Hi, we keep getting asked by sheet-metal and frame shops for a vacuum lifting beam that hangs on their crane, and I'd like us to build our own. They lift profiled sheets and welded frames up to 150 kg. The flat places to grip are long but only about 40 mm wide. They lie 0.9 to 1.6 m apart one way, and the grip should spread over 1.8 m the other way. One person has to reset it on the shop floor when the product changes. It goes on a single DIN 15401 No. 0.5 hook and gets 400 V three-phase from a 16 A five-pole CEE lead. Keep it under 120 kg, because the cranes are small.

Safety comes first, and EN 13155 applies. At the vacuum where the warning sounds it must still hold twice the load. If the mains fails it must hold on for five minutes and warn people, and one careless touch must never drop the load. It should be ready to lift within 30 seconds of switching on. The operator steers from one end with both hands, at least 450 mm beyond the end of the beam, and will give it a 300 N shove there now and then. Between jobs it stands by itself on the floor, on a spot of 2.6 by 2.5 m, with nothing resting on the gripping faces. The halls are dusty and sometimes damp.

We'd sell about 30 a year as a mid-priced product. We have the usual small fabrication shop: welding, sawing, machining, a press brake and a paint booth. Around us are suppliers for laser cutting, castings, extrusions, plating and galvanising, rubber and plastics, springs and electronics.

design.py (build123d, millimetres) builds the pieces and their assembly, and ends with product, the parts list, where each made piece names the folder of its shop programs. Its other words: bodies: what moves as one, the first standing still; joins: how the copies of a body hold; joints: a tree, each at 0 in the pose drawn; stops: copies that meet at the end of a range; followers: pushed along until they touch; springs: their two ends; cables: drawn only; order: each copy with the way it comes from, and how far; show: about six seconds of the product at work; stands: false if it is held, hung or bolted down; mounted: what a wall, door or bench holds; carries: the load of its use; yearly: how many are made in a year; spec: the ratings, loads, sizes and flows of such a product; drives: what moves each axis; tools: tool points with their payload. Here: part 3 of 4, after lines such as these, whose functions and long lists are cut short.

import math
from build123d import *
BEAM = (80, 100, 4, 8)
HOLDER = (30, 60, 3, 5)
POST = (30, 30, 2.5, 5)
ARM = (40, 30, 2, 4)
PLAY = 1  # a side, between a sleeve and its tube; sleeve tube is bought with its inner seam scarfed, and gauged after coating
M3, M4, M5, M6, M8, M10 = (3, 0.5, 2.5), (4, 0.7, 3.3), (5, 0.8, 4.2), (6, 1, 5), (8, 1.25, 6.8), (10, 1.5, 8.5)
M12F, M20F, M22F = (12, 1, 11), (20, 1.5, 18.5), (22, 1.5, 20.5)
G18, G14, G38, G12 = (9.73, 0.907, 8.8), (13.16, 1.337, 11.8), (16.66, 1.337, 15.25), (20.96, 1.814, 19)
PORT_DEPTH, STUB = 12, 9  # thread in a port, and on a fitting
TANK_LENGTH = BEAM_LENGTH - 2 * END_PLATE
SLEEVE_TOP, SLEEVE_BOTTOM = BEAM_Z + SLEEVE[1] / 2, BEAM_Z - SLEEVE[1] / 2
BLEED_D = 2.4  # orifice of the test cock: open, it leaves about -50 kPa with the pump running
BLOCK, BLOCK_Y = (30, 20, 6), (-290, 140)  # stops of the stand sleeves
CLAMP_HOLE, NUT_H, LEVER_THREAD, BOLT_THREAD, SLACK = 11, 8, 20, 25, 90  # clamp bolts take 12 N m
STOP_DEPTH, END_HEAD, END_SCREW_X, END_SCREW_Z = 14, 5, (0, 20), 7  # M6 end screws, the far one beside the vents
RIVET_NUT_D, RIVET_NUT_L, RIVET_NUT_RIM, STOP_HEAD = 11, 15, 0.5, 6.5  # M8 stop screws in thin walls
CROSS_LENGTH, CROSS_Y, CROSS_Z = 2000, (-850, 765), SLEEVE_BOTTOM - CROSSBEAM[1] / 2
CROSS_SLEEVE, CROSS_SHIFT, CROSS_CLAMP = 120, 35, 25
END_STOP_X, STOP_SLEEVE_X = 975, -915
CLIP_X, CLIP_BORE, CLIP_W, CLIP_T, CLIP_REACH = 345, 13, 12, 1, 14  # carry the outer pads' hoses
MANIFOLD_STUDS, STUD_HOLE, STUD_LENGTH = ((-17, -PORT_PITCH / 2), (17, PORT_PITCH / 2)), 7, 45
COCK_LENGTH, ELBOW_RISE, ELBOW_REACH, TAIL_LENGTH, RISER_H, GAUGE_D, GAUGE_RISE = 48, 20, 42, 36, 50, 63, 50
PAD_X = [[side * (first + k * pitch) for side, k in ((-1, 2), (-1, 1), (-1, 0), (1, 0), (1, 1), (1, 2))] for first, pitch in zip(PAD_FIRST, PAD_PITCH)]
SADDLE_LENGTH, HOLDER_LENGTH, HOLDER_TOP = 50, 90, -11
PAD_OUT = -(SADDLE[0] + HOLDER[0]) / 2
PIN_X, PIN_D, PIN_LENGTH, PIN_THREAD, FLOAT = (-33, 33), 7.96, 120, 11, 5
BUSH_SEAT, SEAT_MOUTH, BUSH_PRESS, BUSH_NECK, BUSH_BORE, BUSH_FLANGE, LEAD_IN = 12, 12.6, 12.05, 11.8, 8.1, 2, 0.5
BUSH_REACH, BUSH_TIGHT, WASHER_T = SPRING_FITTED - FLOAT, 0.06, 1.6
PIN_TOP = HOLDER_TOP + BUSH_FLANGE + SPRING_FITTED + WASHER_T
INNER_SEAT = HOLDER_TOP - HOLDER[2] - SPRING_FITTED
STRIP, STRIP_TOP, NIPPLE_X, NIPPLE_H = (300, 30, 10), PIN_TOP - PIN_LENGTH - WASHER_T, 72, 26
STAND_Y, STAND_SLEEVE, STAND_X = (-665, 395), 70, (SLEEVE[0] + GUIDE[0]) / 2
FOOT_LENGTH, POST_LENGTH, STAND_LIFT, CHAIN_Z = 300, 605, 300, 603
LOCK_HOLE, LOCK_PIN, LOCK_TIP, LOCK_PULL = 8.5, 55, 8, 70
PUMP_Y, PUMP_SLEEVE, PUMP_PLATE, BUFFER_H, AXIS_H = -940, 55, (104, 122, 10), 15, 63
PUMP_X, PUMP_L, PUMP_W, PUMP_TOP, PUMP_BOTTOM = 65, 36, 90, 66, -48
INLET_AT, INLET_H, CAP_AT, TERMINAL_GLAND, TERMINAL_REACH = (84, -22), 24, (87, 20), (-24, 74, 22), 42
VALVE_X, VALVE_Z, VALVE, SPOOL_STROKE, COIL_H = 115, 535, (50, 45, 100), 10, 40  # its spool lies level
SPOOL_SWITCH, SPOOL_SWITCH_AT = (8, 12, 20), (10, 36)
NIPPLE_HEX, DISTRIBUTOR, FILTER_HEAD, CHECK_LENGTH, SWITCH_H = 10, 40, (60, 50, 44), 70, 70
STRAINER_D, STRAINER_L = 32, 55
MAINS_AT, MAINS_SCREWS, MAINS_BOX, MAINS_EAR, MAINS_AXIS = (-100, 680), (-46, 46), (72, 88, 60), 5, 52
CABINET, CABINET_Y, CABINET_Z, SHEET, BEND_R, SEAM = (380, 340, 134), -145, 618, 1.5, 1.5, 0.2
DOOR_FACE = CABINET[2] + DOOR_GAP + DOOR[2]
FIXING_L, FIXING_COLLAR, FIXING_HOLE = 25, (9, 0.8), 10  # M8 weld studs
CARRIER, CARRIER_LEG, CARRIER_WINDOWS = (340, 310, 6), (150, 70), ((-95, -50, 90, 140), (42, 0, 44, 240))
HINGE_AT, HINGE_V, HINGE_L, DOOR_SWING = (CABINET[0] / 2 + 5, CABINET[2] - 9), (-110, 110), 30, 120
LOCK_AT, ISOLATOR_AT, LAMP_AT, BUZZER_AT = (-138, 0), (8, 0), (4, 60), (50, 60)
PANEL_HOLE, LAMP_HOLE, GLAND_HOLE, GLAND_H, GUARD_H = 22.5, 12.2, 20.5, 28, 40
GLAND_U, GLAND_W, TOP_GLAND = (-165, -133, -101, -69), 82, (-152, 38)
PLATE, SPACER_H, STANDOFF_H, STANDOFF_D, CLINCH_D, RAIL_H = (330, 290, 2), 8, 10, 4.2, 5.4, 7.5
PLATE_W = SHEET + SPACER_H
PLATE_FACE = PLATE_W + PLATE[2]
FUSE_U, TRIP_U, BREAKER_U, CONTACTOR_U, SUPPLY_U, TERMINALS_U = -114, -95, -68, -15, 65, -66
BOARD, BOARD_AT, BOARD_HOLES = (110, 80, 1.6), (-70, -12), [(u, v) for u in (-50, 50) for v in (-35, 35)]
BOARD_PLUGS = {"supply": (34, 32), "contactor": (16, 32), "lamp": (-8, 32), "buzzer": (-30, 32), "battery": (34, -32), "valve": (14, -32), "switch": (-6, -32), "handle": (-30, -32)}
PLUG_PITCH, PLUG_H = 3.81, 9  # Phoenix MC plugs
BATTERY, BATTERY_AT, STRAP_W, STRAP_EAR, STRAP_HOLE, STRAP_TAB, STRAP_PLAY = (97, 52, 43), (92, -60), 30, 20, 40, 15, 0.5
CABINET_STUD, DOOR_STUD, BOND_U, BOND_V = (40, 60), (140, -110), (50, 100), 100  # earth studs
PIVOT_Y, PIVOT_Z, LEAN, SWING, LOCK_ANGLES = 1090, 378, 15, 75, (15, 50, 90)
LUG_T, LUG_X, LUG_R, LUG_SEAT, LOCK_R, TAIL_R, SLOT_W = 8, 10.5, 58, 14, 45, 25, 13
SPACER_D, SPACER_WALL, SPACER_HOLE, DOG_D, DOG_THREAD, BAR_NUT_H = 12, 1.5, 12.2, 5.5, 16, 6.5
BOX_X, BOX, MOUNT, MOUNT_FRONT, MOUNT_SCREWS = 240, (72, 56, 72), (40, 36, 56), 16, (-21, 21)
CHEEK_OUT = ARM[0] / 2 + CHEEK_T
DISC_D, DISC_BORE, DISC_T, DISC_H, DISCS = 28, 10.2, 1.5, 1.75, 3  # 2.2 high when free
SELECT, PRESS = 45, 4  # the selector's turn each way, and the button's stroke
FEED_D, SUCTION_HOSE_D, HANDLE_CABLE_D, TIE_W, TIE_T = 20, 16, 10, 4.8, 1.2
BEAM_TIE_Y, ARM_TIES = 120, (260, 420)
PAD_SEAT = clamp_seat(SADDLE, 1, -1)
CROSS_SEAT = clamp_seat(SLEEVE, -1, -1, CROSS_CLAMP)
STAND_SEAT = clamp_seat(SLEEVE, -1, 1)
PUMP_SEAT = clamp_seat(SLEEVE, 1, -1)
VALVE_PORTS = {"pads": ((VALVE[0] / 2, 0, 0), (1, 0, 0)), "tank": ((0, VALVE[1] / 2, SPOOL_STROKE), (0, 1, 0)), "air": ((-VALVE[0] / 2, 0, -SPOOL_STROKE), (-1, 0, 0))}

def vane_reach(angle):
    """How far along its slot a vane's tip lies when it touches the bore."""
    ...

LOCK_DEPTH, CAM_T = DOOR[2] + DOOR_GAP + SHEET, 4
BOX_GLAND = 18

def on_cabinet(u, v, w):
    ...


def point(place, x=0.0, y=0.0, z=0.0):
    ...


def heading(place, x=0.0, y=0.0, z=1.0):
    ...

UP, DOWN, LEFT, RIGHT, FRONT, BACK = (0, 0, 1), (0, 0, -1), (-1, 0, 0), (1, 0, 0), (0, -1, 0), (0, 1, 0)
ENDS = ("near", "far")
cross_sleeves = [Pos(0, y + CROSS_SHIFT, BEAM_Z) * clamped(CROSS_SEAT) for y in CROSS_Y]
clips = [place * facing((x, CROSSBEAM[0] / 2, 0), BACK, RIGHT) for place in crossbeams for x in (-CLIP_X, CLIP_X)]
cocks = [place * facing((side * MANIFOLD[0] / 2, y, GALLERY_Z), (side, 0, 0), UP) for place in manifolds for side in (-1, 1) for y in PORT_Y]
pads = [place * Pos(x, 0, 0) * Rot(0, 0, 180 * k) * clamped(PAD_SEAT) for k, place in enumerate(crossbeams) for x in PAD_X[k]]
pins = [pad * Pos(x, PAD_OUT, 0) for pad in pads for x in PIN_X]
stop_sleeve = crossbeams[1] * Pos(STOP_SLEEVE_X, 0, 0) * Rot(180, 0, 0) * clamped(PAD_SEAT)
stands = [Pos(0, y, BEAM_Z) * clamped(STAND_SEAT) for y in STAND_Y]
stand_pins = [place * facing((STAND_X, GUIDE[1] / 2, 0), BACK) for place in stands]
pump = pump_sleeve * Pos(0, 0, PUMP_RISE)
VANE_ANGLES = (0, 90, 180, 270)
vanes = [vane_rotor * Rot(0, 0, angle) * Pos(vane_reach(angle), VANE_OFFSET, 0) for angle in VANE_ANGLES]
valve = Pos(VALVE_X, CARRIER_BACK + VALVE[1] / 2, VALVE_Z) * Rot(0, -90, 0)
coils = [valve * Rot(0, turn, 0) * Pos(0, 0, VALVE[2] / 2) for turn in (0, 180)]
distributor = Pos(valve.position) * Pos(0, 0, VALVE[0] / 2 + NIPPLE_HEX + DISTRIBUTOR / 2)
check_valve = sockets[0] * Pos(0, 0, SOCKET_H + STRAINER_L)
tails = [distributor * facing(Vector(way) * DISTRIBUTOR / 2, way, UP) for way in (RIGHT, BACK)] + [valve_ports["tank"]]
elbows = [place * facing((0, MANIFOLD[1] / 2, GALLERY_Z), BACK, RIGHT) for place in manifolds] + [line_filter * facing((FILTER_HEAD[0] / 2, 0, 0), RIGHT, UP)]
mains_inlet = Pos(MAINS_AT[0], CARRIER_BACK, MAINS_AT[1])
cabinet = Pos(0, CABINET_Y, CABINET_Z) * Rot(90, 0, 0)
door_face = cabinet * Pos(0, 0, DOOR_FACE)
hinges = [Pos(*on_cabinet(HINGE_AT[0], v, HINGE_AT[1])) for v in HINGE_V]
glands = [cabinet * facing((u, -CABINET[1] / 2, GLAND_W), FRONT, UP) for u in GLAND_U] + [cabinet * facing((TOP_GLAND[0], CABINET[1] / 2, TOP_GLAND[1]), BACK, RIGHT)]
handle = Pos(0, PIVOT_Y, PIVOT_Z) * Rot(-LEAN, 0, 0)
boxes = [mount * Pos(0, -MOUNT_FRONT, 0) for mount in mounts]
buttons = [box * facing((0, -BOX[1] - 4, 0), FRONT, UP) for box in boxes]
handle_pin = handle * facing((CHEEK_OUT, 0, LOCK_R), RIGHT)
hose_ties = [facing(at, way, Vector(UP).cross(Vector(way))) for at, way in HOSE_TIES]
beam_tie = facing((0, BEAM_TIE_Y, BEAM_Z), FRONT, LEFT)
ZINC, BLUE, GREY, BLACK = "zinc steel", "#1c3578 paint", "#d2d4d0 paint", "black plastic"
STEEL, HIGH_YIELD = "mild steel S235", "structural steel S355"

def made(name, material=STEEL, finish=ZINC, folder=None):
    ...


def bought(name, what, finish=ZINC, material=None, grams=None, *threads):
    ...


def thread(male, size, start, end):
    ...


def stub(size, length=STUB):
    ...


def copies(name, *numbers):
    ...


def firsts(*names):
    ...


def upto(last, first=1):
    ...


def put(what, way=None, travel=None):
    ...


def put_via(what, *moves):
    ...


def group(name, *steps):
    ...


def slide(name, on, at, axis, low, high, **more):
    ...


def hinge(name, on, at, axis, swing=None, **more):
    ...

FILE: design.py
def clamp_screw(name, on, seat, turn):
    """Backs off by one stroke of its ratchet lever or spanner; more strokes would take it right out"""
    return {"name": name, "type": "screw", "on": on, "moves": name, "at": point(seat), "axis": heading(seat), "pitch": M10[1], "range": [0, turn]}


def stop(joint, at, one, other):
    return {"joint": joint, "at": at, "between": [one, other]}


PUMP_UNIT = "dry vane vacuum pump 6 m3/h with IEC 63 motor 400 V 0.25 kW 1400 rpm"
VALVE_UNIT = "3/2 impulse solenoid vacuum valve G3/8, 24 V 5 W, bistable, with detent and spool position switch"
FILTER_UNIT = "vacuum line filter G3/8 with bowl and guard"
GAUGE_UNIT = "vacuum gauge 63 mm, -1 to 0 bar, G1/4"
SILVER, FITTING, CASE = "#b4b6b8 paint", "#c4c6c4 paint", "#c8cac8 plastic"
pieces = {
    **made("Main beam"), **made("Drain plate"), **made("Lug plate"), **made("Handle lug"), **made("Lifting eye"), **made("Cabinet carrier"),
    **made("Tank socket"), **made("Stop block"), **made("Crossbeam"), **made("Crossbeam sleeve", HIGH_YIELD), **made("Pad saddle", HIGH_YIELD), **made("Stop sleeve", HIGH_YIELD, folder="pad_saddle"),
    **made("Pad holder"), **made("Pad strip", finish="#77797a paint"), **made("Pad seal", "rubber NBR", "#35373a rubber"), **made("Guide bush", "brass C360", "nickel"),
    **made("Pad spring", "stainless steel 304", "stainless steel"), **made("Pin sleeve", "stainless steel 304", "stainless steel"),
    **made("Manifold", "aluminium 6061-T6", "aluminium"), **made("Distributor", "aluminium 6061-T6", "aluminium"),
    **made("Stand sleeve", HIGH_YIELD), **made("Stand guide"), **made("Stand post"), **made("Stand foot"), **made("Pump sleeve", HIGH_YIELD, "#2448a8 paint"), **made("Pump plate", finish="#2448a8 paint"),
    **made("Handle cheek", finish=BLUE), **made("Handle arm", finish=BLUE), **made("Handle head", finish=BLUE), **made("Grip bar", HIGH_YIELD, "dark grey paint"),
    **made("Stop spacer", HIGH_YIELD), **made("Head spacer", HIGH_YIELD), **made("Lug spacer", HIGH_YIELD), **made("Box mount", "aluminium 6061-T6", "aluminium"), **made("Pivot pin", "free-cutting steel 11SMnPb30"),
    **made("Cabinet", "steel DC01", GREY), **made("Cabinet roof", "steel DC01", GREY), **made("Cabinet floor", "steel DC01", GREY), **made("Door", "steel DC01", GREY),
    **made("Mounting plate", "galvanised steel DX51D"), **made("Battery strap", "galvanised steel DX51D"), **made("Warning board", "FR4", "green plastic"),

    **bought("Stop screw", "ISO4762 M8x16"), **bought("End screw", "ISO4762 M6x10"), **bought("Manifold nut", "ISO7040 M5"), **bought("Manifold washer", "ISO7089 M5"),
    **bought("Seat washer", "ISO7089 M8"), **bought("Foot washer", "ISO7089 M6"), **bought("Jam nut", "ISO4035 M10"), **bought("Clinch nut", "CLINCH M4"),
    **bought("Clamp bolt", f"ISO4017 M10x{BOLT_THREAD}"), **bought("Pump washer", "ISO7089 M6"), **bought("Pump screw", "ISO4017 M6x14"), **bought("Valve screw", "ISO4762 M5x50"),
    **bought("Inlet screw", "ISO4762 M5x10"), **bought("Cam screw", "ISO4762 M5x8"), **bought("Earth nut", "ISO4032 M6"), **bought("Plate nut", "ISO7040 M8"), **bought("Clip screw", "ISO4762 M5x8"),
    **bought("Cabinet washer", "ISO7089 M8"), **bought("Lock nut", "ISO7040 M8"), **bought("Plate screw", "ISO4762 M4x6"), **bought("Board screw", "ISO4762 M3x6"),
    **bought("Board standoff", f"STANDOFF M3x{STANDOFF_H}"), **bought("Pivot washer", "ISO7089 M10"), **bought("Pivot nut", "ISO7040 M10"), **bought("Handle bolt", "ISO4017 M8x65"),
    **bought("Mount set screw", "ISO4026 M6x8"), **bought("Box screw", "ISO4762 M4x45"),
    **bought("Bar screw", "ISO 4028 dog point set screw M8 x 20", ZINC, "steel", 6, thread(True, M8, 0, DOG_THREAD)),
    **bought("Bar nut", "DIN 929 weld nut M8", BLUE, STEEL, 6, thread(False, M8, 0, BAR_NUT_H)),
    **bought("Rivet nut", "blind rivet nut M8, small head, knurled", ZINC, "steel", 5, thread(False, M8, -5, -RIVET_NUT_L)),
    **bought("Manifold stud", f"ISO 13918 weld stud M5 x {STUD_LENGTH}", ZINC, STEEL, 6, thread(True, M5, 1, STUD_LENGTH)),
    **bought("Weld nut", "DIN 929 weld nut M10", ZINC, STEEL, 11, thread(False, M10, 0, NUT_H)),
    **bought("Earth stud", "ISO 13918 weld stud M6 x 14 with collar", "copper", STEEL, 4, thread(True, M6, 3, 14)),
    **bought("Cabinet stud", f"ISO 13918 weld stud M8 x {FIXING_L}", "copper", STEEL, 9, thread(True, M8, FIXING_COLLAR[1], FIXING_L)),
    **bought("Plate spacer", "steel spacer 10.5 x 18 x 8", ZINC, STEEL, 10), **bought("Lead eye", "weld-on eye, 6 mm rod", ZINC, STEEL, 15),
    **bought("Pad lever", "adjustable clamp lever M10 x 20, black", BLACK, "steel", 95, stub(M10, LEVER_THREAD)),
    **bought("Beam lever", "adjustable clamp lever M10 x 20, grey", "#8d9096 plastic", "steel", 95, stub(M10, LEVER_THREAD)),
    **bought("Guide pin", "shoulder screw 12.9, 8 x 120, head and M6 end to ISO 7379, zinc flake to ISO 10683", "zinc flake steel", "steel", 54, thread(True, M6, -PIN_LENGTH, -PIN_LENGTH - PIN_THREAD)),
    **bought("Guide liner", "flanged polymer plain bush 10 x 12 x 4", "dark grey plastic", "acetal (POM)", 0.4),
    **bought("Pivot bush", "flanged steel-backed PTFE plain bush 12 x 14 x 9", ZINC, "steel", 4),
    **bought("Friction washer", "brake lining washer 36 x 20.5 x 1.5, friction 0.35", "#4a4038 plastic", "phenolic laminate", 2),
    **bought("Disc spring", "DIN 2093 disc spring 28 x 10.2 x 1.5", "blackened steel", "spring steel", 6),
    **bought("Hose clip", "DIN 3016 P-clip 13 x 12", ZINC, "steel", 8),
    **bought("Hose tie", "cable tie 4.8 x 160", BLACK, "PA6", 1), **bought("Arm tie", "cable tie 4.8 x 200", BLACK, "PA6", 1), **bought("Beam tie", "cable tie 4.8 x 430", BLACK, "PA6", 2),
    **bought("Lock pin", f"ball lock pin 8 x {LOCK_PIN}", "stainless steel", "stainless steel", 42),
    **bought("Crossbeam cap", "tube plug 60 x 40", BLACK, "LDPE", 10), **bought("Post cap", "tube plug 30 x 30", BLACK, "LDPE", 4), **bought("Arm cap", "tube plug 40 x 30", BLACK, "LDPE", 5),
    **bought("Grip", "rubber handle grip 22 x 100", "black rubber", "rubber", 38),
    **bought("Pump buffer", "rubber-metal buffer 20 x 15, M6 x 10 stud and M6 hole", "black rubber", "steel", 17, stub(M6, 10), thread(False, M6, BUFFER_H, BUFFER_H - 6)),

    **bought("Drain plug", "DIN 908 screw plug G1/2 with seal", ZINC, "steel", 38, stub(G12)),
    **bought("Port plug", "DIN 908 screw plug G1/4 with seal", ZINC, "steel", 15, stub(G14)),
    **bought("Test cock", f"mini ball valve G1/4 with {BLEED_D} mm orifice plug", FITTING, "brass", 48, stub(G14)),
    **bought("Shut-off cock", "mini ball valve G1/4 with 8 mm hose tail and clip", FITTING, "brass", 62, stub(G14)),
    **bought("Pad nipple", "hose tail G1/8 x 8 with clip", FITTING, "brass", 22, stub(G18, 6)),
    **bought("Pad screen", "port screen 12 mm, 60 mesh in a rim", "brass", "brass", 1),
    **bought("Hose elbow", "swivel hose elbow G3/8 x 13 with clip", FITTING, "brass", 95, stub(G38)),
    **bought("Hose tail", "hose tail G3/8 x 13 with clip", FITTING, "brass", 48, stub(G38)),
    **bought("Double nipple", "double nipple G3/8", FITTING, "brass", 32, stub(G38), thread(True, G38, NIPPLE_HEX, NIPPLE_HEX + STUB)),
    **bought("Check valve", "vacuum check valve G3/8 with 10 mm hose tail and clip", FITTING, "brass", 130, stub(G38)),
    **bought("Inlet filter", "in-line vacuum filter G3/8, 25 micron", SILVER, "aluminium", 70, stub(G38), thread(False, G38, STRAINER_L, STRAINER_L - PORT_DEPTH)),
    **bought("Silencer", "sintered silencer G3/8", "bronze", "bronze", 30, stub(G38)),
    **bought("Gauge riser", "extension G1/4 x 50", FITTING, "brass", 55, stub(G14), thread(False, G14, RISER_H, RISER_H - PORT_DEPTH)),
    **bought("Gauge", GAUGE_UNIT, BLACK, "ABS", 100, stub(G14)), **bought("Gauge dial", GAUGE_UNIT, "white plastic", "aluminium", 7), **bought("Gauge glass", GAUGE_UNIT, "clear", "acrylic", 3),
    **bought("Vacuum switch", "vacuum switch G1/4, closes by -75 kPa, opens at -67 +/- 2 kPa, 24 V 1 A", BLACK, "brass", 110, stub(G14)),
    **bought("Filter head", FILTER_UNIT, SILVER, "aluminium", 260, *[thread(False, G38, (side * FILTER_HEAD[0] / 2, 0, 0), (side * (FILTER_HEAD[0] / 2 - PORT_DEPTH), 0, 0)) for side in (-1, 1)]),
    **bought("Filter element", FILTER_UNIT, "white plastic", "HDPE", 20), **bought("Filter bowl", FILTER_UNIT, "clear", "PC", 42), **bought("Filter guard", FILTER_UNIT, BLACK, "PA6", 28),
    **bought("Valve body", VALVE_UNIT, "aluminium", "aluminium", 520, *[thread(False, G38, mouth, Vector(mouth) - Vector(way) * PORT_DEPTH) for mouth, way in VALVE_PORTS.values()]),
    **bought("Valve spool", VALVE_UNIT, "stainless steel", "stainless steel", 95), **bought("Valve coil", VALVE_UNIT, BLACK, "PA6-GF30", 150),
    **bought("Motor housing", PUMP_UNIT, "#98999b paint", "aluminium", 1350), **bought("Fan cowl", PUMP_UNIT, SILVER, "steel", 220), **bought("Terminal box", PUMP_UNIT, SILVER, "aluminium", 240),
    **bought("Motor stator", PUMP_UNIT, "copper", "steel", 2600), **bought("Motor rotor", PUMP_UNIT, "steel", "steel", 1130), **bought("Motor fan", PUMP_UNIT, BLACK, "PP", 35),
    **bought("Bearing inner ring", PUMP_UNIT, "steel", "steel", 12), **bought("Bearing outer ring", PUMP_UNIT, "steel", "steel", 25),
    **bought("Pump housing", PUMP_UNIT, SILVER, "cast iron", 1800), **bought("Pump cover", PUMP_UNIT, SILVER, "cast iron", 560), **bought("Exhaust cap", PUMP_UNIT, "#58595c plastic", "PA6", 14),
    **bought("Vane rotor", PUMP_UNIT, "steel", "steel", 580), **bought("Vane", PUMP_UNIT, "#2c2c2e plastic", "carbon", 6),

    **bought("Mains inlet", "CEE wall inlet 400 V 16 A, 5 poles, IP44, with phase inverter and cord grip", "#b8281e plastic", "PA6", 260),
    **bought("Door gasket", "self-adhesive EPDM sponge seal 10 x 6", "black rubber", "foam", 12),
    **bought("Hinge knuckle", "weld-on cabinet hinge 60, body half", GREY, STEEL, 20), **bought("Hinge socket", "weld-on cabinet hinge 60, door half with 120 degree stop", GREY, STEEL, 25),
    **bought("Hinge pin", "knurled hinge pin 5 x 58", ZINC, "steel", 10),
    **bought("Lock housing", "quarter-turn cabinet lock, double bit", CASE, "PA6-GF30", 20, stub(M22F, LOCK_DEPTH - 0.1)),
    **bought("Lock insert", "quarter-turn cabinet lock, double bit", "dark grey paint", "zinc", 14, thread(False, M5, 0.2 - LOCK_DEPTH - CAM_T, 8 - LOCK_DEPTH)),
    **bought("Lock cam", "cam 43 for a quarter-turn lock", ZINC, "steel", 19),
    **bought("Isolator plate", "red and yellow operator for a main switch, 22 mm mounting", "#e6b81e plastic", "PA6 V0", 25, stub(M22F, 14)),
    **bought("Isolator knob", "red and yellow operator for a main switch, 22 mm mounting", "#c0281e plastic", "PA6 V0", 16),
    **bought("Isolator switch", "main and emergency-off switch block, 3 poles, 400 V 20 A", "#3c3c3e plastic", "PA6 V0", 110, thread(False, M22F, 0, -14)),
    **bought("Ready lamp", "green LED panel lamp 12 mm, 12 V 20 mA", "#143c28 plastic", "PC", 8, stub(M12F, 24)),
    **bought("Warning buzzer", "red flashing panel buzzer 22 mm, 12 V 30 mA", "#d8303a plastic", "PC", 22, stub(M22F, 34)),

    **bought("Lamp nut", "panel nut M12 x 1", FITTING, "brass", 2, thread(False, M12F, 0, 3)), **bought("Panel nut", "panel nut M22 x 1.5", BLACK, "PA6", 2, thread(False, M22F, 0, 5)),
    **bought("Guarded gland", "cable gland M20 x 1.5 with spiral guard", "#9aa0a6 plastic", "PA6", 18, stub(M20F)),
    **bought("Motor gland", "cable gland M20 x 1.5, 12 mm cable", "#9aa0a6 plastic", "PA6", 11, stub(M20F)), **bought("Gland", "cable gland M20 x 1.5, 8 mm cable", "#9aa0a6 plastic", "PA6", 11, stub(M20F)),
    **bought("Breather", "membrane vent plug M20 x 1.5", "#9aa0a6 plastic", "PA6", 7, stub(M20F)),
    **bought("Gland nut", "gland locknut M20 x 1.5", "#9aa0a6 plastic", "PA6", 2, thread(False, M20F, 0, 6)),
    **bought("Device rail", "DIN rail TH35 x 7.5, 250 long", ZINC, "steel", 90), **bought("Terminal rail", "DIN rail TH35 x 7.5, 170 long", ZINC, "steel", 60),
    **bought("Control fuse", "miniature circuit breaker 230 V 2 A, with rail clip", "white plastic", "PA6 V0", 115),
    **bought("Motor breaker", "motor protection breaker 400 V, 0.63 to 1 A, with rail clip", CASE, "PA6 V0", 260),
    **bought("Breaker contact", "auxiliary contact for the motor breaker, 230 V 3 A, with rail clip", CASE, "PA6 V0", 40),
    **bought("Contactor", "contactor 400 V 4 kW, coil 24 V 3 W, with rail clip", "#70747a plastic", "PA6 V0", 290),
    **bought("Power supply", "power supply 230 V to 24 V 2.5 A 60 W, with rail clip", "#3a5a8c plastic", "PC V0", 300),
    **bought("Terminal strip", "20 terminal blocks 2.5 mm2 with earth terminals and rail clip", "#a0a4a0 plastic", "PA6 V0", 180),
    **bought("Battery", "sealed lead battery 12 V 1.2 Ah", BLACK, "ABS", 570),
    **{key: value for box, part, what in (("Selector box", "Selector knob", "control box IP65 with selector switch, suction - 0 - release, spring return to 0, 24 V 2 A"), ("Button box", "Release button", "control box IP65 with spring-return push button in a guard collar, 24 V 2 A"))
       for key, value in {**bought(box, what, CASE, "PC", 170, *[thread(False, M4, (0, 0, z), (0, -12, z)) for z in MOUNT_SCREWS]), **bought(part, what, BLACK, "PA6", 9)}.items()},
}

PUMP_FIXED = firsts("Motor housing", "Fan cowl", "Terminal box", "Motor stator", "Pump housing", "Pump cover", "Exhaust cap") + copies("Bearing outer ring", 1, 2)
PUMP_ROTOR = firsts("Motor rotor", "Motor fan", "Vane rotor") + copies("Bearing inner ring", 1, 2)
RAIL_DEVICES = firsts("Control fuse", "Breaker contact", "Motor breaker", "Contactor", "Power supply")
bodies = {
    "frame": ["Main beam-1"],
    "rotor": PUMP_ROTOR,
    "valve": ["Valve spool-1"],
    "door": firsts("Door", "Door gasket", "Lock housing", "Panel nut", "Isolator plate", "Isolator switch", "Ready lamp", "Lamp nut") + copies("Hinge socket", 1, 2) + ["Earth stud-2", "Earth nut-2"],
    "lock": firsts("Lock insert", "Lock cam", "Cam screw"),
    "isolator": ["Isolator knob-1"],
    "handle": firsts("Handle arm", "Handle head", "Arm cap", "Grip bar", "Pivot pin", "Pivot washer", "Pivot nut", "Stop spacer", "Head spacer", "Bar screw", "Bar nut", "Selector box", "Button box")
    + [c for name in ("Handle cheek", "Grip", "Handle bolt", "Box mount", "Mount set screw", "Arm tie") for c in copies(name, 1, 2)] + copies("Lock nut", 5, 6) + copies("Box screw", *upto(4))
    + copies("Disc spring", *upto(DISCS)),
    "handle pin": ["Lock pin-3"],
    "selector": ["Selector knob-1"],
    "release": ["Release button-1"],
}
# The frame has MAG fillets, airtight at the sockets, and airtight bevel welds at the end plates; the cabinet is TIG-welded, the studs are stud-welded. Beads are left off
# Pipe threads and guide pins are set airtight with anaerobic sealant; buffers, stop screws and fixing screws without a lock nut, with thread lock.
joins = [
    *[[c, "Main beam-1", "weld"] for c in firsts("Drain plate", "Lug plate", "Lifting eye", "Cabinet carrier") + copies("Tank socket", 1, 2) + copies("Stop block", 1, 2)],
    ["Lifting eye-1", "Cabinet carrier-1", "weld"], ["Weld nut-13", "Stop sleeve-1", "weld"], ["Weld nut-18", "Pump sleeve-1", "weld"], ["Pump plate-1", "Pump sleeve-1", "weld"],
    ["Cabinet roof-1", "Cabinet-1", "weld"], ["Cabinet floor-1", "Cabinet-1", "weld"],
    ["Earth stud-1", "Cabinet floor-1", "weld"], ["Earth stud-2", "Door-1", "weld"], ["Earth stud-3", "Cabinet-1", "weld"], ["Earth stud-4", "Cabinet carrier-1", "weld"],
    *[[c, "Cabinet-1", "weld"] for c in copies("Cabinet stud", *upto(8))], ["Lead eye-1", "Cabinet carrier-1", "weld"],
    ["Beam tie-1", "Main beam-1", "tie"], *[[c, "Handle arm-1", "tie"] for c in copies("Arm tie", 1, 2)],
    ["Door gasket-1", "Door-1", "glue"], ["Arm cap-1", "Handle arm-1", "press"], ["Bar nut-1", "Handle head-1", "weld"],
    ["Gauge dial-1", "Gauge-1", "glue"], ["Gauge glass-1", "Gauge-1", "press"],  # the gauge comes whole, its dial screwed and its glass snapped in
    *[[f"{a}-{n}", b if b[-1].isdigit() else f"{b}-{n}", how] for n in (1, 2) for a, b, how in (
        ("Handle lug", "Lug plate-1", "weld"), ("Pivot bush", "Handle lug", "press"), ("Handle cheek", "Handle arm-1", "weld"), ("Grip", "Grip bar-1", "press"),
        ("Hinge knuckle", "Cabinet-1", "weld"), ("Hinge pin", "Hinge knuckle", "press"), ("Hinge socket", "Door-1", "weld"), ("Crossbeam sleeve", "Crossbeam", "weld"),
        ("Stand guide", "Stand sleeve", "weld"), ("Stand foot", "Stand post", "weld"), ("Post cap", "Stand post", "press"))],
    *[[c, "Mounting plate-1", "press"] for c in copies("Board standoff", *upto(4)) + copies("Clinch nut", *upto(6))],  # self-clinched: the sheet flows into their grooves
    *[[c, "Device rail-1", "snap"] for c in RAIL_DEVICES], ["Terminal strip-1", "Terminal rail-1", "snap"],
]
joints = [
    hinge("rotor", "frame", point(pump), RIGHT),
    slide("valve", "frame", point(valve), heading(valve), 0, SPOOL_STROKE, holds_by=["Valve spool-1", "Valve body-1"]),
    hinge("door", "frame", point(hinges[0]), UP, DOOR_SWING, after={"lock": 90}),
    hinge("lock", "door", point(door_face, *LOCK_AT), FRONT, 90, holds_by=["Lock insert-1", "Lock housing-1"]),
    hinge("isolator", "door", point(door_face, *ISOLATOR_AT), FRONT, 90, holds_by=["Isolator knob-1", "Isolator plate-1"]),
    hinge("handle", "frame", point(handle), LEFT, SWING, after={"handle pin": LOCK_PULL}, holds_by=["Lock pin-3", "Handle lug-2"]),
    slide("handle pin", "handle", point(handle_pin), RIGHT, 0, LOCK_PULL, comes_out=True),
    hinge("selector", "handle", point(buttons[0]), heading(buttons[0]), range=[-SELECT, SELECT], holds_by=["Selector knob-1", "Selector box-1"]),  # its own spring brings it back
    slide("release", "handle", point(buttons[1]), heading(buttons[1], z=-1), 0, PRESS, holds_by=["Release button-1", "Button box-1"]),  # its own spring brings it back
]
stops = [*[stop("handle", at, "Stop spacer-1", "Handle lug-1") for at in (0, SWING)], stop("door", DOOR_SWING, "Hinge socket-1", "Cabinet-1")]
followers, springs = [], []

for n, place in enumerate(vanes, 1):
    bodies[f"vane {n}"] = [f"Vane-{n}"]
    reaches = [vane_reach(angle) - vane_reach(VANE_ANGLES[n - 1]) for angle in range(360)]
    joints.append(slide(f"vane {n}", "rotor", point(place), heading(place, 1, 0, 0), round(min(reaches), 2), round(max(reaches), 2)))
    followers.append({"joint": f"vane {n}", "between": [f"Vane-{n}", "Pump housing-1"], "toward": 1})  # it is thrown out by its speed, not by a spring

for k, end in enumerate(ENDS):
    n, inward = k + 1, 1 - 2 * k
    cross, shift, stand, pin = f"{end} crossbeam", f"{end} stand shift", f"{end} stand", f"{end} stand pin"
    bodies[cross] = [f"{name}-{n}" for name in ("Crossbeam", "Crossbeam sleeve", "Manifold", "Hose elbow")] + [f"Weld nut-{13 + n}"] + copies("Shut-off cock", *upto(6 * n, 6 * k + 1))
    bodies[cross] += [c for name in ("Rivet nut", "Stop screw", "Crossbeam cap", "Manifold stud", "Manifold washer", "Manifold nut", "Hose clip", "Clip screw") for c in copies(name, 2 * n - 1, 2 * n)]
    bodies[cross] += (["Port plug-1"], firsts("Gauge riser", "Gauge", "Gauge dial", "Gauge glass", "Stop sleeve") + ["Weld nut-13", "Beam lever-3"])[k]
    bodies[shift] = [f"Stand sleeve-{n}", f"Stand guide-{n}", f"Weld nut-{15 + n}"]
    bodies[stand] = [f"Stand post-{n}", f"Stand foot-{n}", f"Post cap-{n}", f"Rivet nut-{4 + n}", f"Stop screw-{4 + n}"]
    lever, bolt = f"{end} lever", f"{end} stand bolt"
    bodies[pin], bodies[lever], bodies[bolt] = [f"Lock pin-{n}"], [f"Beam lever-{n}"], [f"Clamp bolt-{n}"]
    joins += [[f"Weld nut-{13 + n}", f"Crossbeam sleeve-{n}", "weld"], [f"Weld nut-{15 + n}", f"Stand sleeve-{n}", "weld"]]
    joins += [[f"Rivet nut-{4 + n}", f"Stand post-{n}", "crimp"]]
    for name, on, how in (("Crossbeam cap", "Crossbeam", "press"), ("Rivet nut", "Crossbeam", "crimp"), ("Manifold stud", "Crossbeam sleeve", "weld")):
        joins += [[c, f"{on}-{n}", how] for c in copies(name, 2 * n - 1, 2 * n)]
    middle = CROSS_Y[k] + CROSS_SHIFT
    to_block = BLOCK_Y[k] - STAND_Y[k] - inward * (BLOCK[1] + STAND_SLEEVE) / 2
    to_stand = STAND_Y[k] - middle - inward * (CROSS_SLEEVE + STAND_SLEEVE) / 2
    to_end = (PUMP_Y + PUMP_PLATE[1] / 2, TANK_LENGTH / 2 + END_SCREW_Z - END_HEAD)[k] - middle + inward * CROSS_SLEEVE / 2
    rise, drop = SLEEVE_BOTTOM + PLAY - POST[1], SLEEVE_TOP + PLAY + STOP_HEAD - CHAIN_Z
    joints += [
        slide(shift, "frame", point(stands[k]), BACK, *sorted((to_block, -to_stand)), after={bolt: SLACK}, holds_by=[f"Clamp bolt-{n}", "Main beam-1"]),
        slide(cross, "frame", point(cross_sleeves[k]), BACK, *sorted((to_end, to_stand + to_block)), after={bolt: SLACK, shift: to_block, lever: SLACK}, holds_by=[f"Beam lever-{n}", "Main beam-1"]),
        clamp_screw(bolt, shift, stands[k] * Location(STAND_SEAT), SLACK), clamp_screw(lever, cross, cross_sleeves[k] * Location(CROSS_SEAT), SLACK),
        slide(pin, shift, point(stand_pins[k]), BACK, 0, LOCK_PULL, comes_out=True),
        slide(stand, shift, point(stands[k], STAND_X), UP, drop, rise, after={pin: LOCK_PULL}, holds_by=[f"Lock pin-{n}", f"Stand post-{n}"]),
    ]
    stops += [
        stop(shift, to_block, f"Stand sleeve-{n}", f"Stop block-{n}"), stop(shift, -to_stand, f"Stand sleeve-{n}", f"Crossbeam sleeve-{n}"),
        stop(cross, to_stand + to_block, f"Crossbeam sleeve-{n}", f"Stand sleeve-{n}"), stop(cross, to_end, *(("Manifold-1", "Pump plate-1"), ("Crossbeam sleeve-2", "End screw-2"))[k]),
        stop(stand, rise, f"Stand foot-{n}", f"Stand sleeve-{n}"), stop(stand, drop, f"Stop screw-{4 + n}", f"Stand guide-{n}"),
    ]
    for i, x in enumerate(PAD_X[k]):
        p = 6 * k + i + 1
        carriage, floating, pair = f"saddle {p}", f"pad {p}", (2 * p - 1, 2 * p)
        inner = [j + len(pins) for j in pair]
        bodies[carriage] = [f"{name}-{p}" for name in ("Pad saddle", "Pad holder", "Weld nut")] + copies("Guide bush", *pair) + copies("Guide liner", *pair)
        bodies[carriage] += copies("Pad spring", *pair, *inner)
        bodies[f"lever {p}"] = [f"Pad lever-{p}"]
        bodies[floating] = [f"{name}-{p}" for name in ("Pad strip", "Pad seal", "Pad screen", "Pad nipple")] + [c for name in ("Guide pin", "Seat washer", "Foot washer", "Pin sleeve") for c in copies(name, *pair)]
        bodies[floating] += copies("Seat washer", *inner)
        joins += [[f"Pad holder-{p}", f"Pad saddle-{p}", "weld"], [f"Weld nut-{p}", f"Pad saddle-{p}", "weld"], [f"Pad seal-{p}", f"Pad strip-{p}", "press"]]
        ends = []
        for side in (-1, 1):
            if 0 <= i + side < 6:
                ends.append(stop(carriage, PAD_X[k][i + side] - x - side * STRIP[0], f"Pad strip-{p}", f"Pad strip-{p + side}"))
            elif (k, side) == (1, -1):
                ends.append(stop(carriage, STOP_SLEEVE_X + SADDLE_LENGTH - x, f"Pad saddle-{p}", "Stop sleeve-1"))
            else:
                ends.append(stop(carriage, side * (END_STOP_X - STOP_HEAD - SADDLE_LENGTH / 2) - x, f"Pad saddle-{p}", f"Stop screw-{2 * n - (side < 0)}"))
        joints += [
            slide(carriage, cross, point(pads[p - 1]), RIGHT, ends[0]["at"], ends[1]["at"], after={f"lever {p}": SLACK}, holds_by=[f"Pad lever-{p}", f"Crossbeam-{n}"]),
            clamp_screw(f"lever {p}", carriage, pads[p - 1] * Location(PAD_SEAT), SLACK),
            slide(floating, carriage, point(pads[p - 1], 0, PAD_OUT, HOLDER_TOP - HOLDER[1] / 2), UP, -FLOAT, FLOAT),
        ]
        stops += [*ends, stop(floating, -FLOAT, f"Seat washer-{pair[0]}", f"Guide bush-{pair[0]}"), stop(floating, FLOAT, f"Seat washer-{inner[0]}", f"Guide bush-{pair[0]}")]
        for j in pair:
            joins += [[f"Guide bush-{j}", f"Pad holder-{p}", "press"], [f"Guide liner-{j}", f"Pad holder-{p}", "press"]]
            springs += [
                {"copy": f"Pad spring-{j}", "from": [carriage, point(pins[j - 1], z=HOLDER_TOP + BUSH_FLANGE)], "to": [floating, point(pins[j - 1], z=PIN_TOP - WASHER_T)]},
                {"copy": f"Pad spring-{j + len(pins)}", "from": [floating, point(pins[j - 1], z=INNER_SEAT)], "to": [carriage, point(pins[j - 1], z=HOLDER_TOP - HOLDER[2])]},
            ]


def pad_steps(p):
    """Builds pad p on the bench. The springs go in slack; screwing the pins home in the strip loads them."""
    place, pair = pads[p - 1], (2 * p - 1, 2 * p)
    outward = [heading(place, side, 0, 0) for side in (-1, 1)]
    return [
        group(f"strip {p}", put(f"Pad strip-{p}"), put(f"Pad screen-{p}", DOWN, 10), put(f"Pad seal-{p}", DOWN, 10), put(f"Pad nipple-{p}", UP, 12)),
        group(f"pad {p}",
              put(f"Pad saddle-{p}"), put(f"Pad holder-{p}", heading(place, 0, -1, 0), 10), put(f"Weld nut-{p}", heading(place * Location(PAD_SEAT)), 10),
              put(copies("Guide bush", *pair), UP, 20), put(copies("Guide liner", *pair), DOWN, 10),
              *[put_via(f"Pad spring-{j + len(pins)}", (0, 0, -BUSH_REACH - 1), Vector(way) * 25) for j, way in zip(pair, outward)],
              *[put(f"Seat washer-{j + len(pins)}", way, 25) for j, way in zip(pair, outward)],
              put(copies("Pad spring", *pair), UP, 20), put(copies("Seat washer", *pair), UP, 10), put(copies("Guide pin", *pair), UP, 135),
              put(copies("Pin sleeve", *pair), DOWN, 95), put(copies("Foot washer", *pair), DOWN, 15), put(f"@strip {p}", DOWN, 15)),
    ]


def end_steps(k):
    """Fits stand, crossbeam, pads and manifold at one end of the beam."""
    n, out, pair = k + 1, (FRONT, BACK)[k], (2 * k + 1, 2 * k + 2)
    clear = lambda y: PIVOT_Y + LUG_R + 80 - abs(y)
    steps = [
        group(f"stand sleeve {n}", put(f"Stand sleeve-{n}"), put(f"Stand guide-{n}", RIGHT, 10), put(f"Weld nut-{15 + n}", STAND_SEAT.z_dir, 10)),
        group(f"stand {n}", put(f"Stand foot-{n}"), put(f"Stand post-{n}", UP, 10), put(f"Rivet nut-{4 + n}", FRONT, 20)),
        group(f"crossbeam {n}", put(f"Crossbeam-{n}"), put(f"Crossbeam sleeve-{n}", UP, 10), put(f"Weld nut-{13 + n}", CROSS_SEAT.z_dir, 10),
              put(copies("Manifold stud", *pair), UP, 10), put(copies("Rivet nut", *pair), DOWN, 20)),
        put(f"@stand sleeve {n}", out, clear(STAND_Y[k])), put(f"Clamp bolt-{n}", STAND_SEAT.z_dir, 30), put(f"@stand {n}", DOWN, 310),
        put(f"Lock pin-{n}", BACK, LOCK_PULL), put(f"Post cap-{n}", UP, 15), put(f"Stop screw-{4 + n}", FRONT, 20),
        put(f"@crossbeam {n}", out, clear(CROSS_Y[k])), put(f"Beam lever-{n}", CROSS_SEAT.z_dir, 25),
    ]
    for i in (2, 3, 1, 4, 0, 5):
        p, x = 6 * k + i + 1, PAD_X[k][i]
        steps += [*pad_steps(p), put(f"@pad {p}", LEFT if x < 0 else RIGHT, CROSS_LENGTH / 2 + 50 - abs(x)), put(f"Pad lever-{p}", heading(pads[p - 1] * Location(PAD_SEAT)), 25)]
    if k:
        seat = heading(stop_sleeve * Location(PAD_SEAT))
        steps += [group("stop sleeve", put("Stop sleeve-1"), put("Weld nut-13", seat, 10)), put_via("@stop sleeve", (0, 0, -PLAY), (-120, 0, 0)), put("Beam lever-3", seat, 25)]
    return steps + [
        put(copies("Stop screw", *pair), DOWN, 20), put(f"Crossbeam cap-{pair[0]}", LEFT, 15), put(f"Crossbeam cap-{pair[1]}", RIGHT, 15),
        put(copies("Hose clip", *pair), BACK, 10), put(copies("Clip screw", *pair), BACK, 12),
        group(f"manifold {n}", put(f"Manifold-{n}"), *[put(copies("Shut-off cock", *upto(j + 3, j + 1)), heading(cocks[j]), 12) for j in (6 * k, 6 * k + 3)], put(f"Hose elbow-{n}", heading(elbows[k]), 12)),
        put(f"@manifold {n}", UP, 50), put(copies("Manifold washer", *pair), UP, 12), put(copies("Manifold nut", *pair), UP, 12),
    ]


ALONG_ARM, OFF_ARM, BEHIND_ARM = heading(handle), heading(handle, 0, -1, 0), heading(handle, 0, 1, 0)
# Each weldment is welded and coated before anything is fitted to it; here its welding stands next to its fitting
order = [
    put("Main beam-1"), put("Drain plate-1", FRONT, 10), put("Lug plate-1", BACK, 10), put(copies("Handle lug", 1, 2), BACK, 10), put("Cabinet carrier-1", UP, 60), put(["Lifting eye-1", "Earth stud-4", "Lead eye-1"], BACK, 10),
    put(copies("Tank socket", 1, 2), RIGHT, 10), put(copies("Stop block", 1, 2), DOWN, 10),
    *end_steps(0), *end_steps(1), put("End screw-2", DOWN, 12), put(["Port plug-1", "Gauge riser-1"], UP, 12), put(firsts("Gauge", "Gauge dial", "Gauge glass"), UP, 12),

    group("pump bracket", put("Pump sleeve-1"), put("Pump plate-1", UP, 10), put("Weld nut-18", PUMP_SEAT.z_dir, 10), put(copies("Pump buffer", *upto(4)), UP, 12)),
    group("pump", put("@pump bracket"), put(PUMP_FIXED + PUMP_ROTOR + copies("Vane", *upto(4)), UP, 20), put(copies("Pump washer", *upto(4)), UP, 3),
          *[put_via(copies("Pump screw", *pair), (0, 0, 14.5), (0, side * 50, 0)) for pair, side in (((1, 3), -1), ((2, 4), 1))]),
    group("pump clamp", put("Clamp bolt-3"), put("Jam nut-1", -PUMP_SEAT.z_dir, 30)),
    put("@pump", FRONT, 160), put("@pump clamp", PUMP_SEAT.z_dir, 30), put("End screw-1", DOWN, 12), put(firsts("Drain plug", "Test cock"), FRONT, 12), put(copies("Port plug", *upto(5, 2)), BACK, 160),

    put("Double nipple-1", RIGHT, 12), put(firsts("Filter head", "Filter element", "Filter bowl", "Filter guard"), RIGHT, 12), put(["Hose elbow-3", "Inlet filter-1"], RIGHT, 12), put("Check valve-1", RIGHT, 12),
    group("valve", put(firsts("Valve body", "Valve spool") + copies("Valve coil", 1, 2)), put("Silencer-1", DOWN, 12), put("Double nipple-2", UP, 12), put("Distributor-1", UP, 12),
          put("Hose tail-1", RIGHT, 12), put(copies("Hose tail", 2, 3), BACK, 12), put("Vacuum switch-1", UP, 12)),
    put(["@valve"], BACK, 20), put(copies("Valve screw", 1, 2), BACK, 55), put("Mains inlet-1", BACK, 20), put(copies("Inlet screw", 1, 2), BACK, 12),

    group("panel", put("Mounting plate-1"), put(copies("Board standoff", *upto(4)) + copies("Clinch nut", *upto(6)), BACK, 12), put(firsts("Device rail", "Terminal rail", "Battery", "Warning board"), FRONT, 10),
          put("Battery strap-1", FRONT, 50), put(copies("Plate screw", *upto(6)) + copies("Board screw", *upto(4)), FRONT, 12), *[put(c, FRONT, 10) for c in RAIL_DEVICES + ["Terminal strip-1"]]),
    group("cabinet", put("Cabinet-1"), put("Cabinet roof-1", UP, 30), put("Cabinet floor-1", DOWN, 30), put(copies("Hinge knuckle", 1, 2), RIGHT, 10), put(["Earth stud-3", *copies("Cabinet stud", *upto(4))], BACK, 10),
          put(copies("Cabinet stud", *upto(8, 5)), FRONT, 140),
          *[put_via(c, (0, 0, 25), (0, -120, 0)) for c in firsts("Earth stud", "Earth nut")],
          put(copies("Plate spacer", *upto(4)), FRONT, 140), put("@panel", FRONT, 140), put(copies("Cabinet washer", *upto(8, 5)), FRONT, 140), put(copies("Plate nut", *upto(4)), FRONT, 140),
          put(firsts("Guarded gland", "Motor gland", "Breather") + copies("Gland", 1, 2), DOWN, 12), put_via(copies("Gland nut", *upto(4), 6), (0, 0, 22), (12, 0, 0), (0, -90, 0)),
          put("Guarded gland-2", UP, 12), put_via("Gland nut-5", (0, 0, -22), (0, -130, 0)),
          put("Warning buzzer-1", LEFT, 40), put("Panel nut-2", RIGHT, 36)),
    put("@cabinet", FRONT, 30), put(copies("Cabinet washer", *upto(4)), BACK, 22), put(copies("Lock nut", *upto(4)) + copies("Earth nut", 3, 4), BACK, 22),
    group("door", put("Door-1"), put(copies("Hinge socket", 1, 2), RIGHT, 10), put("Earth stud-2", BACK, 20), put(["Earth nut-2", "Door gasket-1"], BACK, 20),
          put(firsts("Lock housing", "Lock insert"), FRONT, 25), put(firsts("Isolator plate", "Isolator knob"), FRONT, 20), put("Ready lamp-1", FRONT, 30),
          put(firsts("Panel nut", "Isolator switch", "Lamp nut"), BACK, 30), put("Lock cam-1", BACK, 10), put("Cam screw-1", BACK, 12)),
    put_via("@door", (13, 0, 0), (0, -70, 0)), put(copies("Hinge pin", 1, 2), UP, 65),  # in the shop the door is hung open, and locked after

    put("Pivot bush-1", LEFT, 10), put("Pivot bush-2", RIGHT, 10), put("Friction washer-1", LEFT, 10), put("Friction washer-2", RIGHT, 10), put("Lug spacer-1", UP, 70),
    group("head", put("Handle head-1"), put("Bar nut-1", BEHIND_ARM, 10)),
    group("handle", put("Handle arm-1"), put("Handle cheek-1", LEFT, 10), put("Handle cheek-2", RIGHT, 10), put("Head spacer-1", RIGHT, 45), put("@head", ALONG_ARM, 120), put("Arm cap-1", ALONG_ARM, 15),
          put("Grip bar-1", RIGHT, 420), put("Bar screw-1", BEHIND_ARM, 25), put("Handle bolt-2", LEFT, 70), put("Lock nut-6", RIGHT, 20),
          put("Box mount-1", LEFT, 180), put("Box mount-2", RIGHT, 180), put(copies("Mount set screw", 1, 2), BEHIND_ARM, 12), put("Grip-1", LEFT, 105), put("Grip-2", RIGHT, 105),
          put(firsts("Selector box", "Selector knob"), OFF_ARM, 10), put(firsts("Button box", "Release button"), OFF_ARM, 10), put(copies("Box screw", *upto(4)), BEHIND_ARM, 50)),
    put("@handle", ALONG_ARM, 110), put(["Pivot pin-1", "Stop spacer-1"], LEFT, 80), put("Handle bolt-1", LEFT, 75), put("Lock nut-5", RIGHT, 20),
    *[put(c, RIGHT, 25) for c in copies("Disc spring", *upto(DISCS)) + firsts("Pivot washer", "Pivot nut")], put("Lock pin-3", RIGHT, LOCK_PULL),
    *[{**put(c), "in_place": "tied"} for c in ["Beam tie-1", *copies("Arm tie", 1, 2), *copies("Hose tie", 1, 2)]],
]


def cable(d, finish, start, *way):
    """From one (body, point, direction) to another, through (body, point, ...) runs; directions between follow the curve."""
    *runs, end = way
    spots = [(start[0], Vector(start[1])), *[(run[0], Vector(p)) for run in runs for p in run[1:]], (end[0], Vector(end[1]))]
    between = [(b - a).normalized() + (c - b).normalized() for (_, a), (_, b), (_, c) in zip(spots, spots[1:], spots[2:])]
    ways = [Vector(start[2]), *between, Vector(end[2])]
    return {"d": d, "finish": finish, "through": [[body, [round(c, 2) for c in p], [round(c, 3) for c in w.normalized()]] for (body, p), w in zip(spots, ways)]}


def leaving(body, place, x=0.0, y=0.0, z=0.0, way=UP):
    return body, point(place, x, y, z), heading(place, *way)


def entering(body, place, x=0.0, y=0.0, z=0.0, way=UP):
    return leaving(body, place, x, y, z, -Vector(way))


def wire(d, finish, start, *way):
    """As cable, in the cabinet's u, v, w."""
    *runs, end = way
    terminal = lambda body, p, direction: (body, on_cabinet(*p), heading(cabinet, *direction))
    return cable(d, finish, terminal(*start), *[(run[0], *[on_cabinet(*p) for p in run[1:]]) for run in runs], terminal(*end))


def gland_mouth(k):
    return ("frame", point(glands[k], z=-14), heading(glands[k]))


def gland_tip(k, guard=0):
    return ("frame", *[point(glands[k], z=GLAND_H + guard + out) for out in (-6, 5)])


def board_plug(name, way, pole=0):
    """The top of a plug; pole is -1 or 1 for one of its two leads."""
    u, v = BOARD_PLUGS[name]
    return ("frame", (BOARD_AT[0] + u + pole * PLUG_PITCH / 2, BOARD_AT[1] + v, PLATE_W + STANDOFF_H + BOARD[2] + PLUG_H), (0, 0, way))


def lead_pair(colour, leads):
    """A lead in its colour and the blue return beside it; leads gives the way of each by its side."""
    return [wire(2, f"{finish} rubber", *leads(side)) for finish, side in ((colour, -1), ("blue", 1))]


def in_clip(k):
    """Two points of a hose's way through its clip, outward."""
    return [point(clips[k], (2 * (k % 2) - 1) * x, CLIP_REACH, CLIP_BORE / 2 + CLIP_T) for x in (-CLIP_W, CLIP_W)]


def in_tie(place, x, way=1):
    """Two points of a way through a tie, x from its middle."""
    return [point(place, x, 0, way * z) for z in (-15, 15)]


# Each pad's cock, and the way that its hose hangs, with slack for the pad's range
HOSE_WAYS = [
    (2, (-150, -785, 440), (-210, -788, 385), (-262, -810, 312), *in_clip(0), (-400, -812, 278), (-465, -770, 240), (-540, -772, 255), (-600, -815, 328), (-650, -850, 365), (-720, -880, 350), (-775, -890, 290)),
    (1, (-176, -861, 434), (-278, -930, 420), (-355, -956, 406), (-423, -937, 362)),
    (0, (-155, -893, 454), (-139, -912, 367)),
    (3, (138, -890, 467), (192, -912, 382)),
    (4, (200, -808, 400), (330, -808, 340), (430, -828, 362), (500, -858, 380), (572, -885, 330)),
    (5, (150, -785, 440), (210, -788, 385), (262, -810, 312), *in_clip(1), (405, -808, 282), (500, -762, 240), (630, -760, 228), (760, -810, 318), (850, -850, 383), (918, -885, 330)),
    (10, (-150, 800, 435), (-215, 795, 380), (-272, 794, 312), *in_clip(2), (-400, 802, 288), (-460, 835, 282), (-620, 845, 275), (-760, 848, 325), (-868, 826, 325)),
    (11, (-135, 760, 432), (-215, 726, 362), (-295, 718, 305), (-370, 718, 293), (-455, 726, 340), (-520, 760, 368), (-568, 798, 322)),
    (9, (-160, 828, 440), (-245, 822, 420), (-288, 812, 345)),
    (6, (148, 871, 390), (135, 837, 312)),
    (7, (170, 800, 440), (337, 873, 360), (428, 834, 312)),
    (8, (150, 775, 440), (215, 788, 385), (272, 794, 312), *in_clip(3), (395, 810, 292), (445, 850, 282), (540, 856, 280), (630, 852, 330), (685, 838, 375), (738, 812, 335)),
]
HOSE, GREEN_HOSE, GREY_CABLE = "#b9c3cb plastic", "#a9c9b6 plastic", "#8b949c rubber"
ENTRY, TERMINAL_FACE = 45, PLATE_FACE + RAIL_H + 44
on_arm = lambda *spots: ("handle", *[point(handle, *p) for p in spots])
box_gland = lambda k, x: ("handle", boxes[k], x, -22, -BOX[2] / 2 - 20, DOWN)

# Supply rails
#   400 V 3~ N PE, 16 A, from the CEE inlet: black lead 5G1.5 to the terminals, door isolator (also the emergency off: it cuts the pump and the 24 V),
#     motor breaker 0.63 to 1 A, contactor, terminals, grey cable 4G1.5 to the pump motor (0.8 A, 3.5 A starting). It has no brake and no encoder.
#   230 V, 2 A, from L1 behind the isolator: control fuse, the motor breaker's auxiliary contact, power supply. A trip cuts the 24 V, and so gives the warning.
#   24 V, 2.5 A, from the power supply to the warning board, fused 1 A there: contactor coil 0.13 A; selector and release button by the grey handle cable,
#     4G1 (suction by the selector alone, release by selector and button in series, one hand on each); both valve coils, 0.21 A each, by the valve cable 7G0.5;
#     vacuum switch by its cable 3G0.75.
#   12 V, 0.05 A, from the battery, which the board charges between lifts: through the valve's spool switch, by the valve cable, to the green lamp and the red flashing buzzer.
#     The warning is armed for as long as the spool stands on suction.
#   Earth: terminals and their rail, cabinet stud, door stud, a strap from the cabinet's back to the frame; the motor and the valve by their cables.
# Air: pads, cocks, manifolds, distributor, valve, filter, main beam as tank, inlet filter, check valve, pump. The valve keeps its place without current.
cables = [
    *[cable(13, HOSE, leaving(f"{ENDS[p // 6]} crossbeam", cocks[j], z=COCK_LENGTH), (f"{ENDS[p // 6]} crossbeam", *way), entering(f"pad {p + 1}", pads[p], NIPPLE_X, PAD_OUT, STRIP_TOP + NIPPLE_H))
      for p, (j, *way) in enumerate(HOSE_WAYS)],
    cable(FEED_D, GREEN_HOSE, leaving("frame", tails[0], z=TAIL_LENGTH), ("frame", (232, -108, 570), (268, -108, 505), (277, -160, 440), *in_tie(hose_ties[0], -SUCTION_HOSE_D / 2), (248, -358, 416),
          *in_tie(hose_ties[1], -SUCTION_HOSE_D / 2), (184, -580, 428), (148, -695, 443)), ("near crossbeam", (90, -750, 456)), entering("near crossbeam", elbows[0], ELBOW_REACH, 0, ELBOW_RISE, RIGHT)),
    cable(FEED_D, GREEN_HOSE, leaving("frame", tails[1], z=TAIL_LENGTH), ("frame", (108, 60, 595), (45, 155, 595), (-48, 202, 592), (-124, 290, 564), (-157, 406, 493), (-164, 541, 439), (-126, 702, 440)), entering("far crossbeam", elbows[1], ELBOW_REACH, 0, ELBOW_RISE, RIGHT)),
    cable(FEED_D, GREEN_HOSE, leaving("frame", tails[2], z=TAIL_LENGTH), ("frame", (128, 14, 507)), entering("frame", elbows[2], ELBOW_REACH, 0, ELBOW_RISE, RIGHT)),
    cable(SUCTION_HOSE_D, "#7f8584 plastic", leaving("frame", pump, *INLET_AT, PUMP_TOP + INLET_H),
          ("frame", (85, -938, 658), (88, -882, 660), (93, -835, 605), (104, -815, 540), (152, -750, 478), (195, -630, 438), *in_tie(hose_ties[1], FEED_D / 2, -1), (278, -360, 420),
           *in_tie(hose_ties[0], FEED_D / 2, -1), (296, -155, 412), (260, -88, 395)), entering("frame", check_valve, z=CHECK_LENGTH)),

    cable(10, "black rubber", ("frame", on_cabinet(-120, -70, ENTRY), UP), ("frame", on_cabinet(-133, -10, 40), on_cabinet(-134, 70, 36), on_cabinet(-142, 132, 38), point(glands[4], z=-14), point(glands[4])), gland_tip(4, GUARD_H),
          ("frame", (-136, -172, 880), (-106, -150, 868), (-88, -118, 820), (-94, -94, 772)), entering("frame", mains_inlet, 0, MAINS_AXIS, MAINS_BOX[2] / 2 + 22)),
    cable(12, GREY_CABLE, gland_mouth(1), gland_tip(1), ("frame", (-150, -275, 385), (-185, -410, 366), (-198, -530, 356), (-186, -640, 355), (-142, -712, 370), (-110, -758, 425), (-106, -796, 502), (-102, -844, 543)),
          entering("frame", pump, TERMINAL_GLAND[0] - TERMINAL_REACH, *TERMINAL_GLAND[1:], LEFT)),
    cable(HANDLE_CABLE_D, GREY_CABLE, gland_mouth(0), gland_tip(0, GUARD_H),
          ("frame", (-174, -222, 338), (-148, -200, 302), (-100, -150, 308), (-70, -40, 365), (-49, 60, 387), *in_tie(beam_tie, (BEAM[0] + HANDLE_CABLE_D) / 2, -1), (-52, 180, 385),
           (-75, 265, 368), (-85, 415, 362), (-78, 540, 396), (-64, 740, 378), (-60, 880, 370), (-55, 1010, 350), (-50, 1105, 375)),
          on_arm((-44, 15, 100), (-22, 26, 180), *[(0, (ARM[1] + HANDLE_CABLE_D) / 2, z + along) for z in ARM_TIES for along in (-15, 15)], (12, 21, 475), (75, 8, 505), (215, -34, 530)), entering(*box_gland(1, BOX_GLAND))),
    cable(7, GREY_CABLE, leaving(*box_gland(0, BOX_GLAND)), on_arm((-192, -32, 535), (-110, -5, 505), (0, 24, 520), (110, -5, 535), (195, -32, 555)), entering(*box_gland(1, -BOX_GLAND))),
    cable(8, GREY_CABLE, gland_mouth(2), gland_tip(2), ("frame", (-88, -205, 345), (-20, -165, 315), (75, -125, 330), (160, -108, 400), (222, -88, 475), (226, -86, 520)), entering("frame", coils[1], 0, 29, 30)),
    cable(6, GREY_CABLE, leaving("frame", coils[1], 13, 29, 17, RIGHT), ("frame", (160, -84, 490), (70, -84, 490)), entering("frame", coils[0], -13, 29, 17, LEFT)),
    cable(3, GREY_CABLE, leaving("frame", coils[0], 13, 29, 17, RIGHT), ("frame", (53, -98, 561)), entering("frame", valve, (VALVE[0] + SPOOL_SWITCH[0]) / 2, SPOOL_SWITCH_AT[0], SPOOL_SWITCH_AT[1] + SPOOL_SWITCH[2] / 2)),
    cable(8, GREY_CABLE, gland_mouth(3), gland_tip(3), ("frame", (-55, -218, 335), (20, -200, 305), (130, -165, 330), (200, -140, 420), (218, -138, 520), (210, -140, 620), (185, -122, 700), (142, -112, 722)),
          entering("frame", distributor, z=DISTRIBUTOR / 2 + SWITCH_H)),

    # Wires in the cabinet
    wire(6, "black rubber", ("frame", (-108, -88, TERMINAL_FACE), UP), ("frame", (-75, -88, 92), (20, -95, 85), (125, -90, 82), (158, -70, 108)), ("door", (125, -58, 130), (45, -62, 118)), ("door", (ISOLATOR_AT[0], -27, 106), BACK)),
    wire(6, "black rubber", ("door", (ISOLATOR_AT[0], 27, 106), BACK), ("door", (38, 58, 126), (120, 55, 130)), ("frame", (155, 80, 102), (125, 142, 70), (40, 156, 52), (-32, 157, 46)), ("frame", (BREAKER_U + 12, 130, ENTRY), FRONT)),
    wire(4, "black rubber", ("frame", (BREAKER_U + 12, 40, 55), FRONT), ("frame", (-40, 24, 57)), ("frame", (CONTACTOR_U - 8, 50, 58), BACK)),
    wire(4, "black rubber", ("frame", (CONTACTOR_U + 8, 120, 55), BACK), ("frame", (10, 138, 55), (27, 115, 55), (25, 20, 55), (5, -40, 50)), ("frame", (-12, -70, ENTRY), FRONT)),
    wire(3, "brown rubber", ("frame", (BREAKER_U - 14, 130, ENTRY), BACK), ("frame", (-98, 144, ENTRY)), ("frame", (FUSE_U, 127, ENTRY), FRONT)),
    wire(3, "brown rubber", ("frame", (FUSE_U, 43, 60), FRONT), ("frame", ((FUSE_U + TRIP_U) / 2, 30, 60)), ("frame", (TRIP_U, 40, 60), BACK)),
    wire(3, "brown rubber", ("frame", (TRIP_U, 130, 60), BACK), ("frame", (-80, 146, 66), (-30, 148, 72), (18, 138, 74), (34, 95, 74), (36, 35, 70), (55, 16, 62)), ("frame", (SUPPLY_U + 8, 40, 55), BACK)),
    wire(3, "blue rubber", ("frame", (-24, -70, 55), BACK), ("frame", (-8, -35, 64), (40, 5, 55)), ("frame", (SUPPLY_U - 8, 40, ENTRY), BACK)),
    *lead_pair("red", lambda s: [("frame", (SUPPLY_U - 10 - 2 * s, 130, 35), BACK), ("frame", (43, 143, 35 + 2 * s), (32, 125, 35 + 2 * s), (30, 50, 42 + 2 * s), (5, 24, 52 + 2 * s), (-24, 20, 50 + 2 * s)), board_plug("supply", -1, -s)]),
    *lead_pair("red", lambda s: [board_plug("contactor", 1, s), ("frame", (-47 + 2 * s, 23, 44), (-34 + 2 * s, 34, 46)), ("frame", (CONTACTOR_U - 12 + 3 * s, 50, 44), BACK)]),
    *lead_pair("red", lambda s: [board_plug("battery", 1, s), ("frame", (-22, -34 + 3 * s, 52), (22, -10 + 8 * s, 46), (BATTERY_AT[0] + 38 * s - 12, -6 + 4 * s, 42)),
                                 ("frame", (BATTERY_AT[0] + 38 * s, BATTERY_AT[1] + 32, PLATE_FACE + 30.5), FRONT)]),
    *lead_pair("red", lambda s: [board_plug("buzzer", 1, s), ("frame", (-112, 21, 50 + 2 * s), (-137, 38, 58 + 3 * s)), ("frame", (34 - CABINET[0] / 2, BUZZER_AT[0], BUZZER_AT[1] + 4 * s), LEFT)]),
    *lead_pair("green", lambda s: [board_plug("lamp", 1, s), ("frame", *[(u, v - 2 * s, w) for u, v, w in ((-72, 8, 62), (-30, -8, 76), (100, 10, 78), (155, 25, 108))]),
                                   ("door", *[(u, v - 2 * s, w) for u, v, w in ((120, 30, 134), (45, 80, 126), (16, 72, 110))]), ("door", (LAMP_AT[0], LAMP_AT[1] - 2 * s, DOOR_FACE - 24), UP)]),
    *[wire(4, "black rubber", board_plug(name, 1), ("frame", (BOARD_AT[0] + BOARD_PLUGS[name][0], -51, 47)), ("frame", (BOARD_AT[0] + BOARD_PLUGS[name][0], -70, 52), FRONT)) for name in ("valve", "switch", "handle")],
    *[wire(5, "black rubber", ("frame", (u, -156, GLAND_W), BACK), ("frame", ((u + to) / 2, -122, GLAND_W + 4)), ("frame", (to, -102, TERMINAL_FACE), DOWN)) for u, to in zip(GLAND_U, (-122, -100, -76, -52))],
    wire(3, "#9cc22a rubber", ("frame", (-10, -120, ENTRY), FRONT), ("frame", (-2, -150, 52)), ("frame", (CABINET_STUD[0] - 5, -164, CABINET_STUD[1]), RIGHT)),
    wire(3, "#9cc22a rubber", ("frame", (CABINET_STUD[0] + 5, -164, CABINET_STUD[1]), RIGHT), ("frame", (72, -156, 48), (120, -154, 24), (166, -150, 40), (174, -140, 80), (160, -122, 110)), ("door", (150, -92, 126)), ("door", (DOOR_STUD[0], DOOR_STUD[1] + 5, DOOR_FACE - 7), FRONT)),

    wire(3, "#9cc22a rubber", ("frame", (BOND_U[0] + 5, BOND_V, -6), RIGHT), ("frame", (sum(BOND_U) / 2, BOND_V, -16)), ("frame", (BOND_U[1] - 5, BOND_V, -CARRIER[2] - 6), RIGHT)),
    # The cord that keeps the handle's pin
    cable(2, "stainless steel", leaving("handle", handle, CHEEK_OUT + 3, -7, -TAIL_R, FRONT), on_arm((38, -35, -25), (70, -55, 5), (85, -25, 40)), entering("handle pin", handle_pin, 0, 0, 26)),
    *[cable(4, "blackened steel", (f"{end} stand", (STAND_X - PLAY + STOP_HEAD, y - POST[1] / 2 - 4, CHAIN_Z), RIGHT), (f"{end} stand", (STAND_X + 38, y - 10, 560)), (f"{end} stand shift", (STAND_X + 45, y + 22, 330), (STAND_X + 45, y + 40, 235), (STAND_X + 35, y + 55, 345)),
            entering(f"{end} stand pin", place, 0, 0, 26)) for end, y, place in zip(ENDS, STAND_Y, stand_pins)],
]

PAYLOAD = 150
SET_DOWN, LOADED = 2, 3  # how far a pad gives under the lifter's weight, and under the rated load
PINS_OUT = ("near stand pin", "far stand pin", "handle pin")
CLAMPS = ("near stand bolt", "near lever", "far lever", "lever 1", "lever 6", "lever 7", "lever 12")
all_pads = lambda to: {f"pad {p}": to for p in upto(len(pads))}
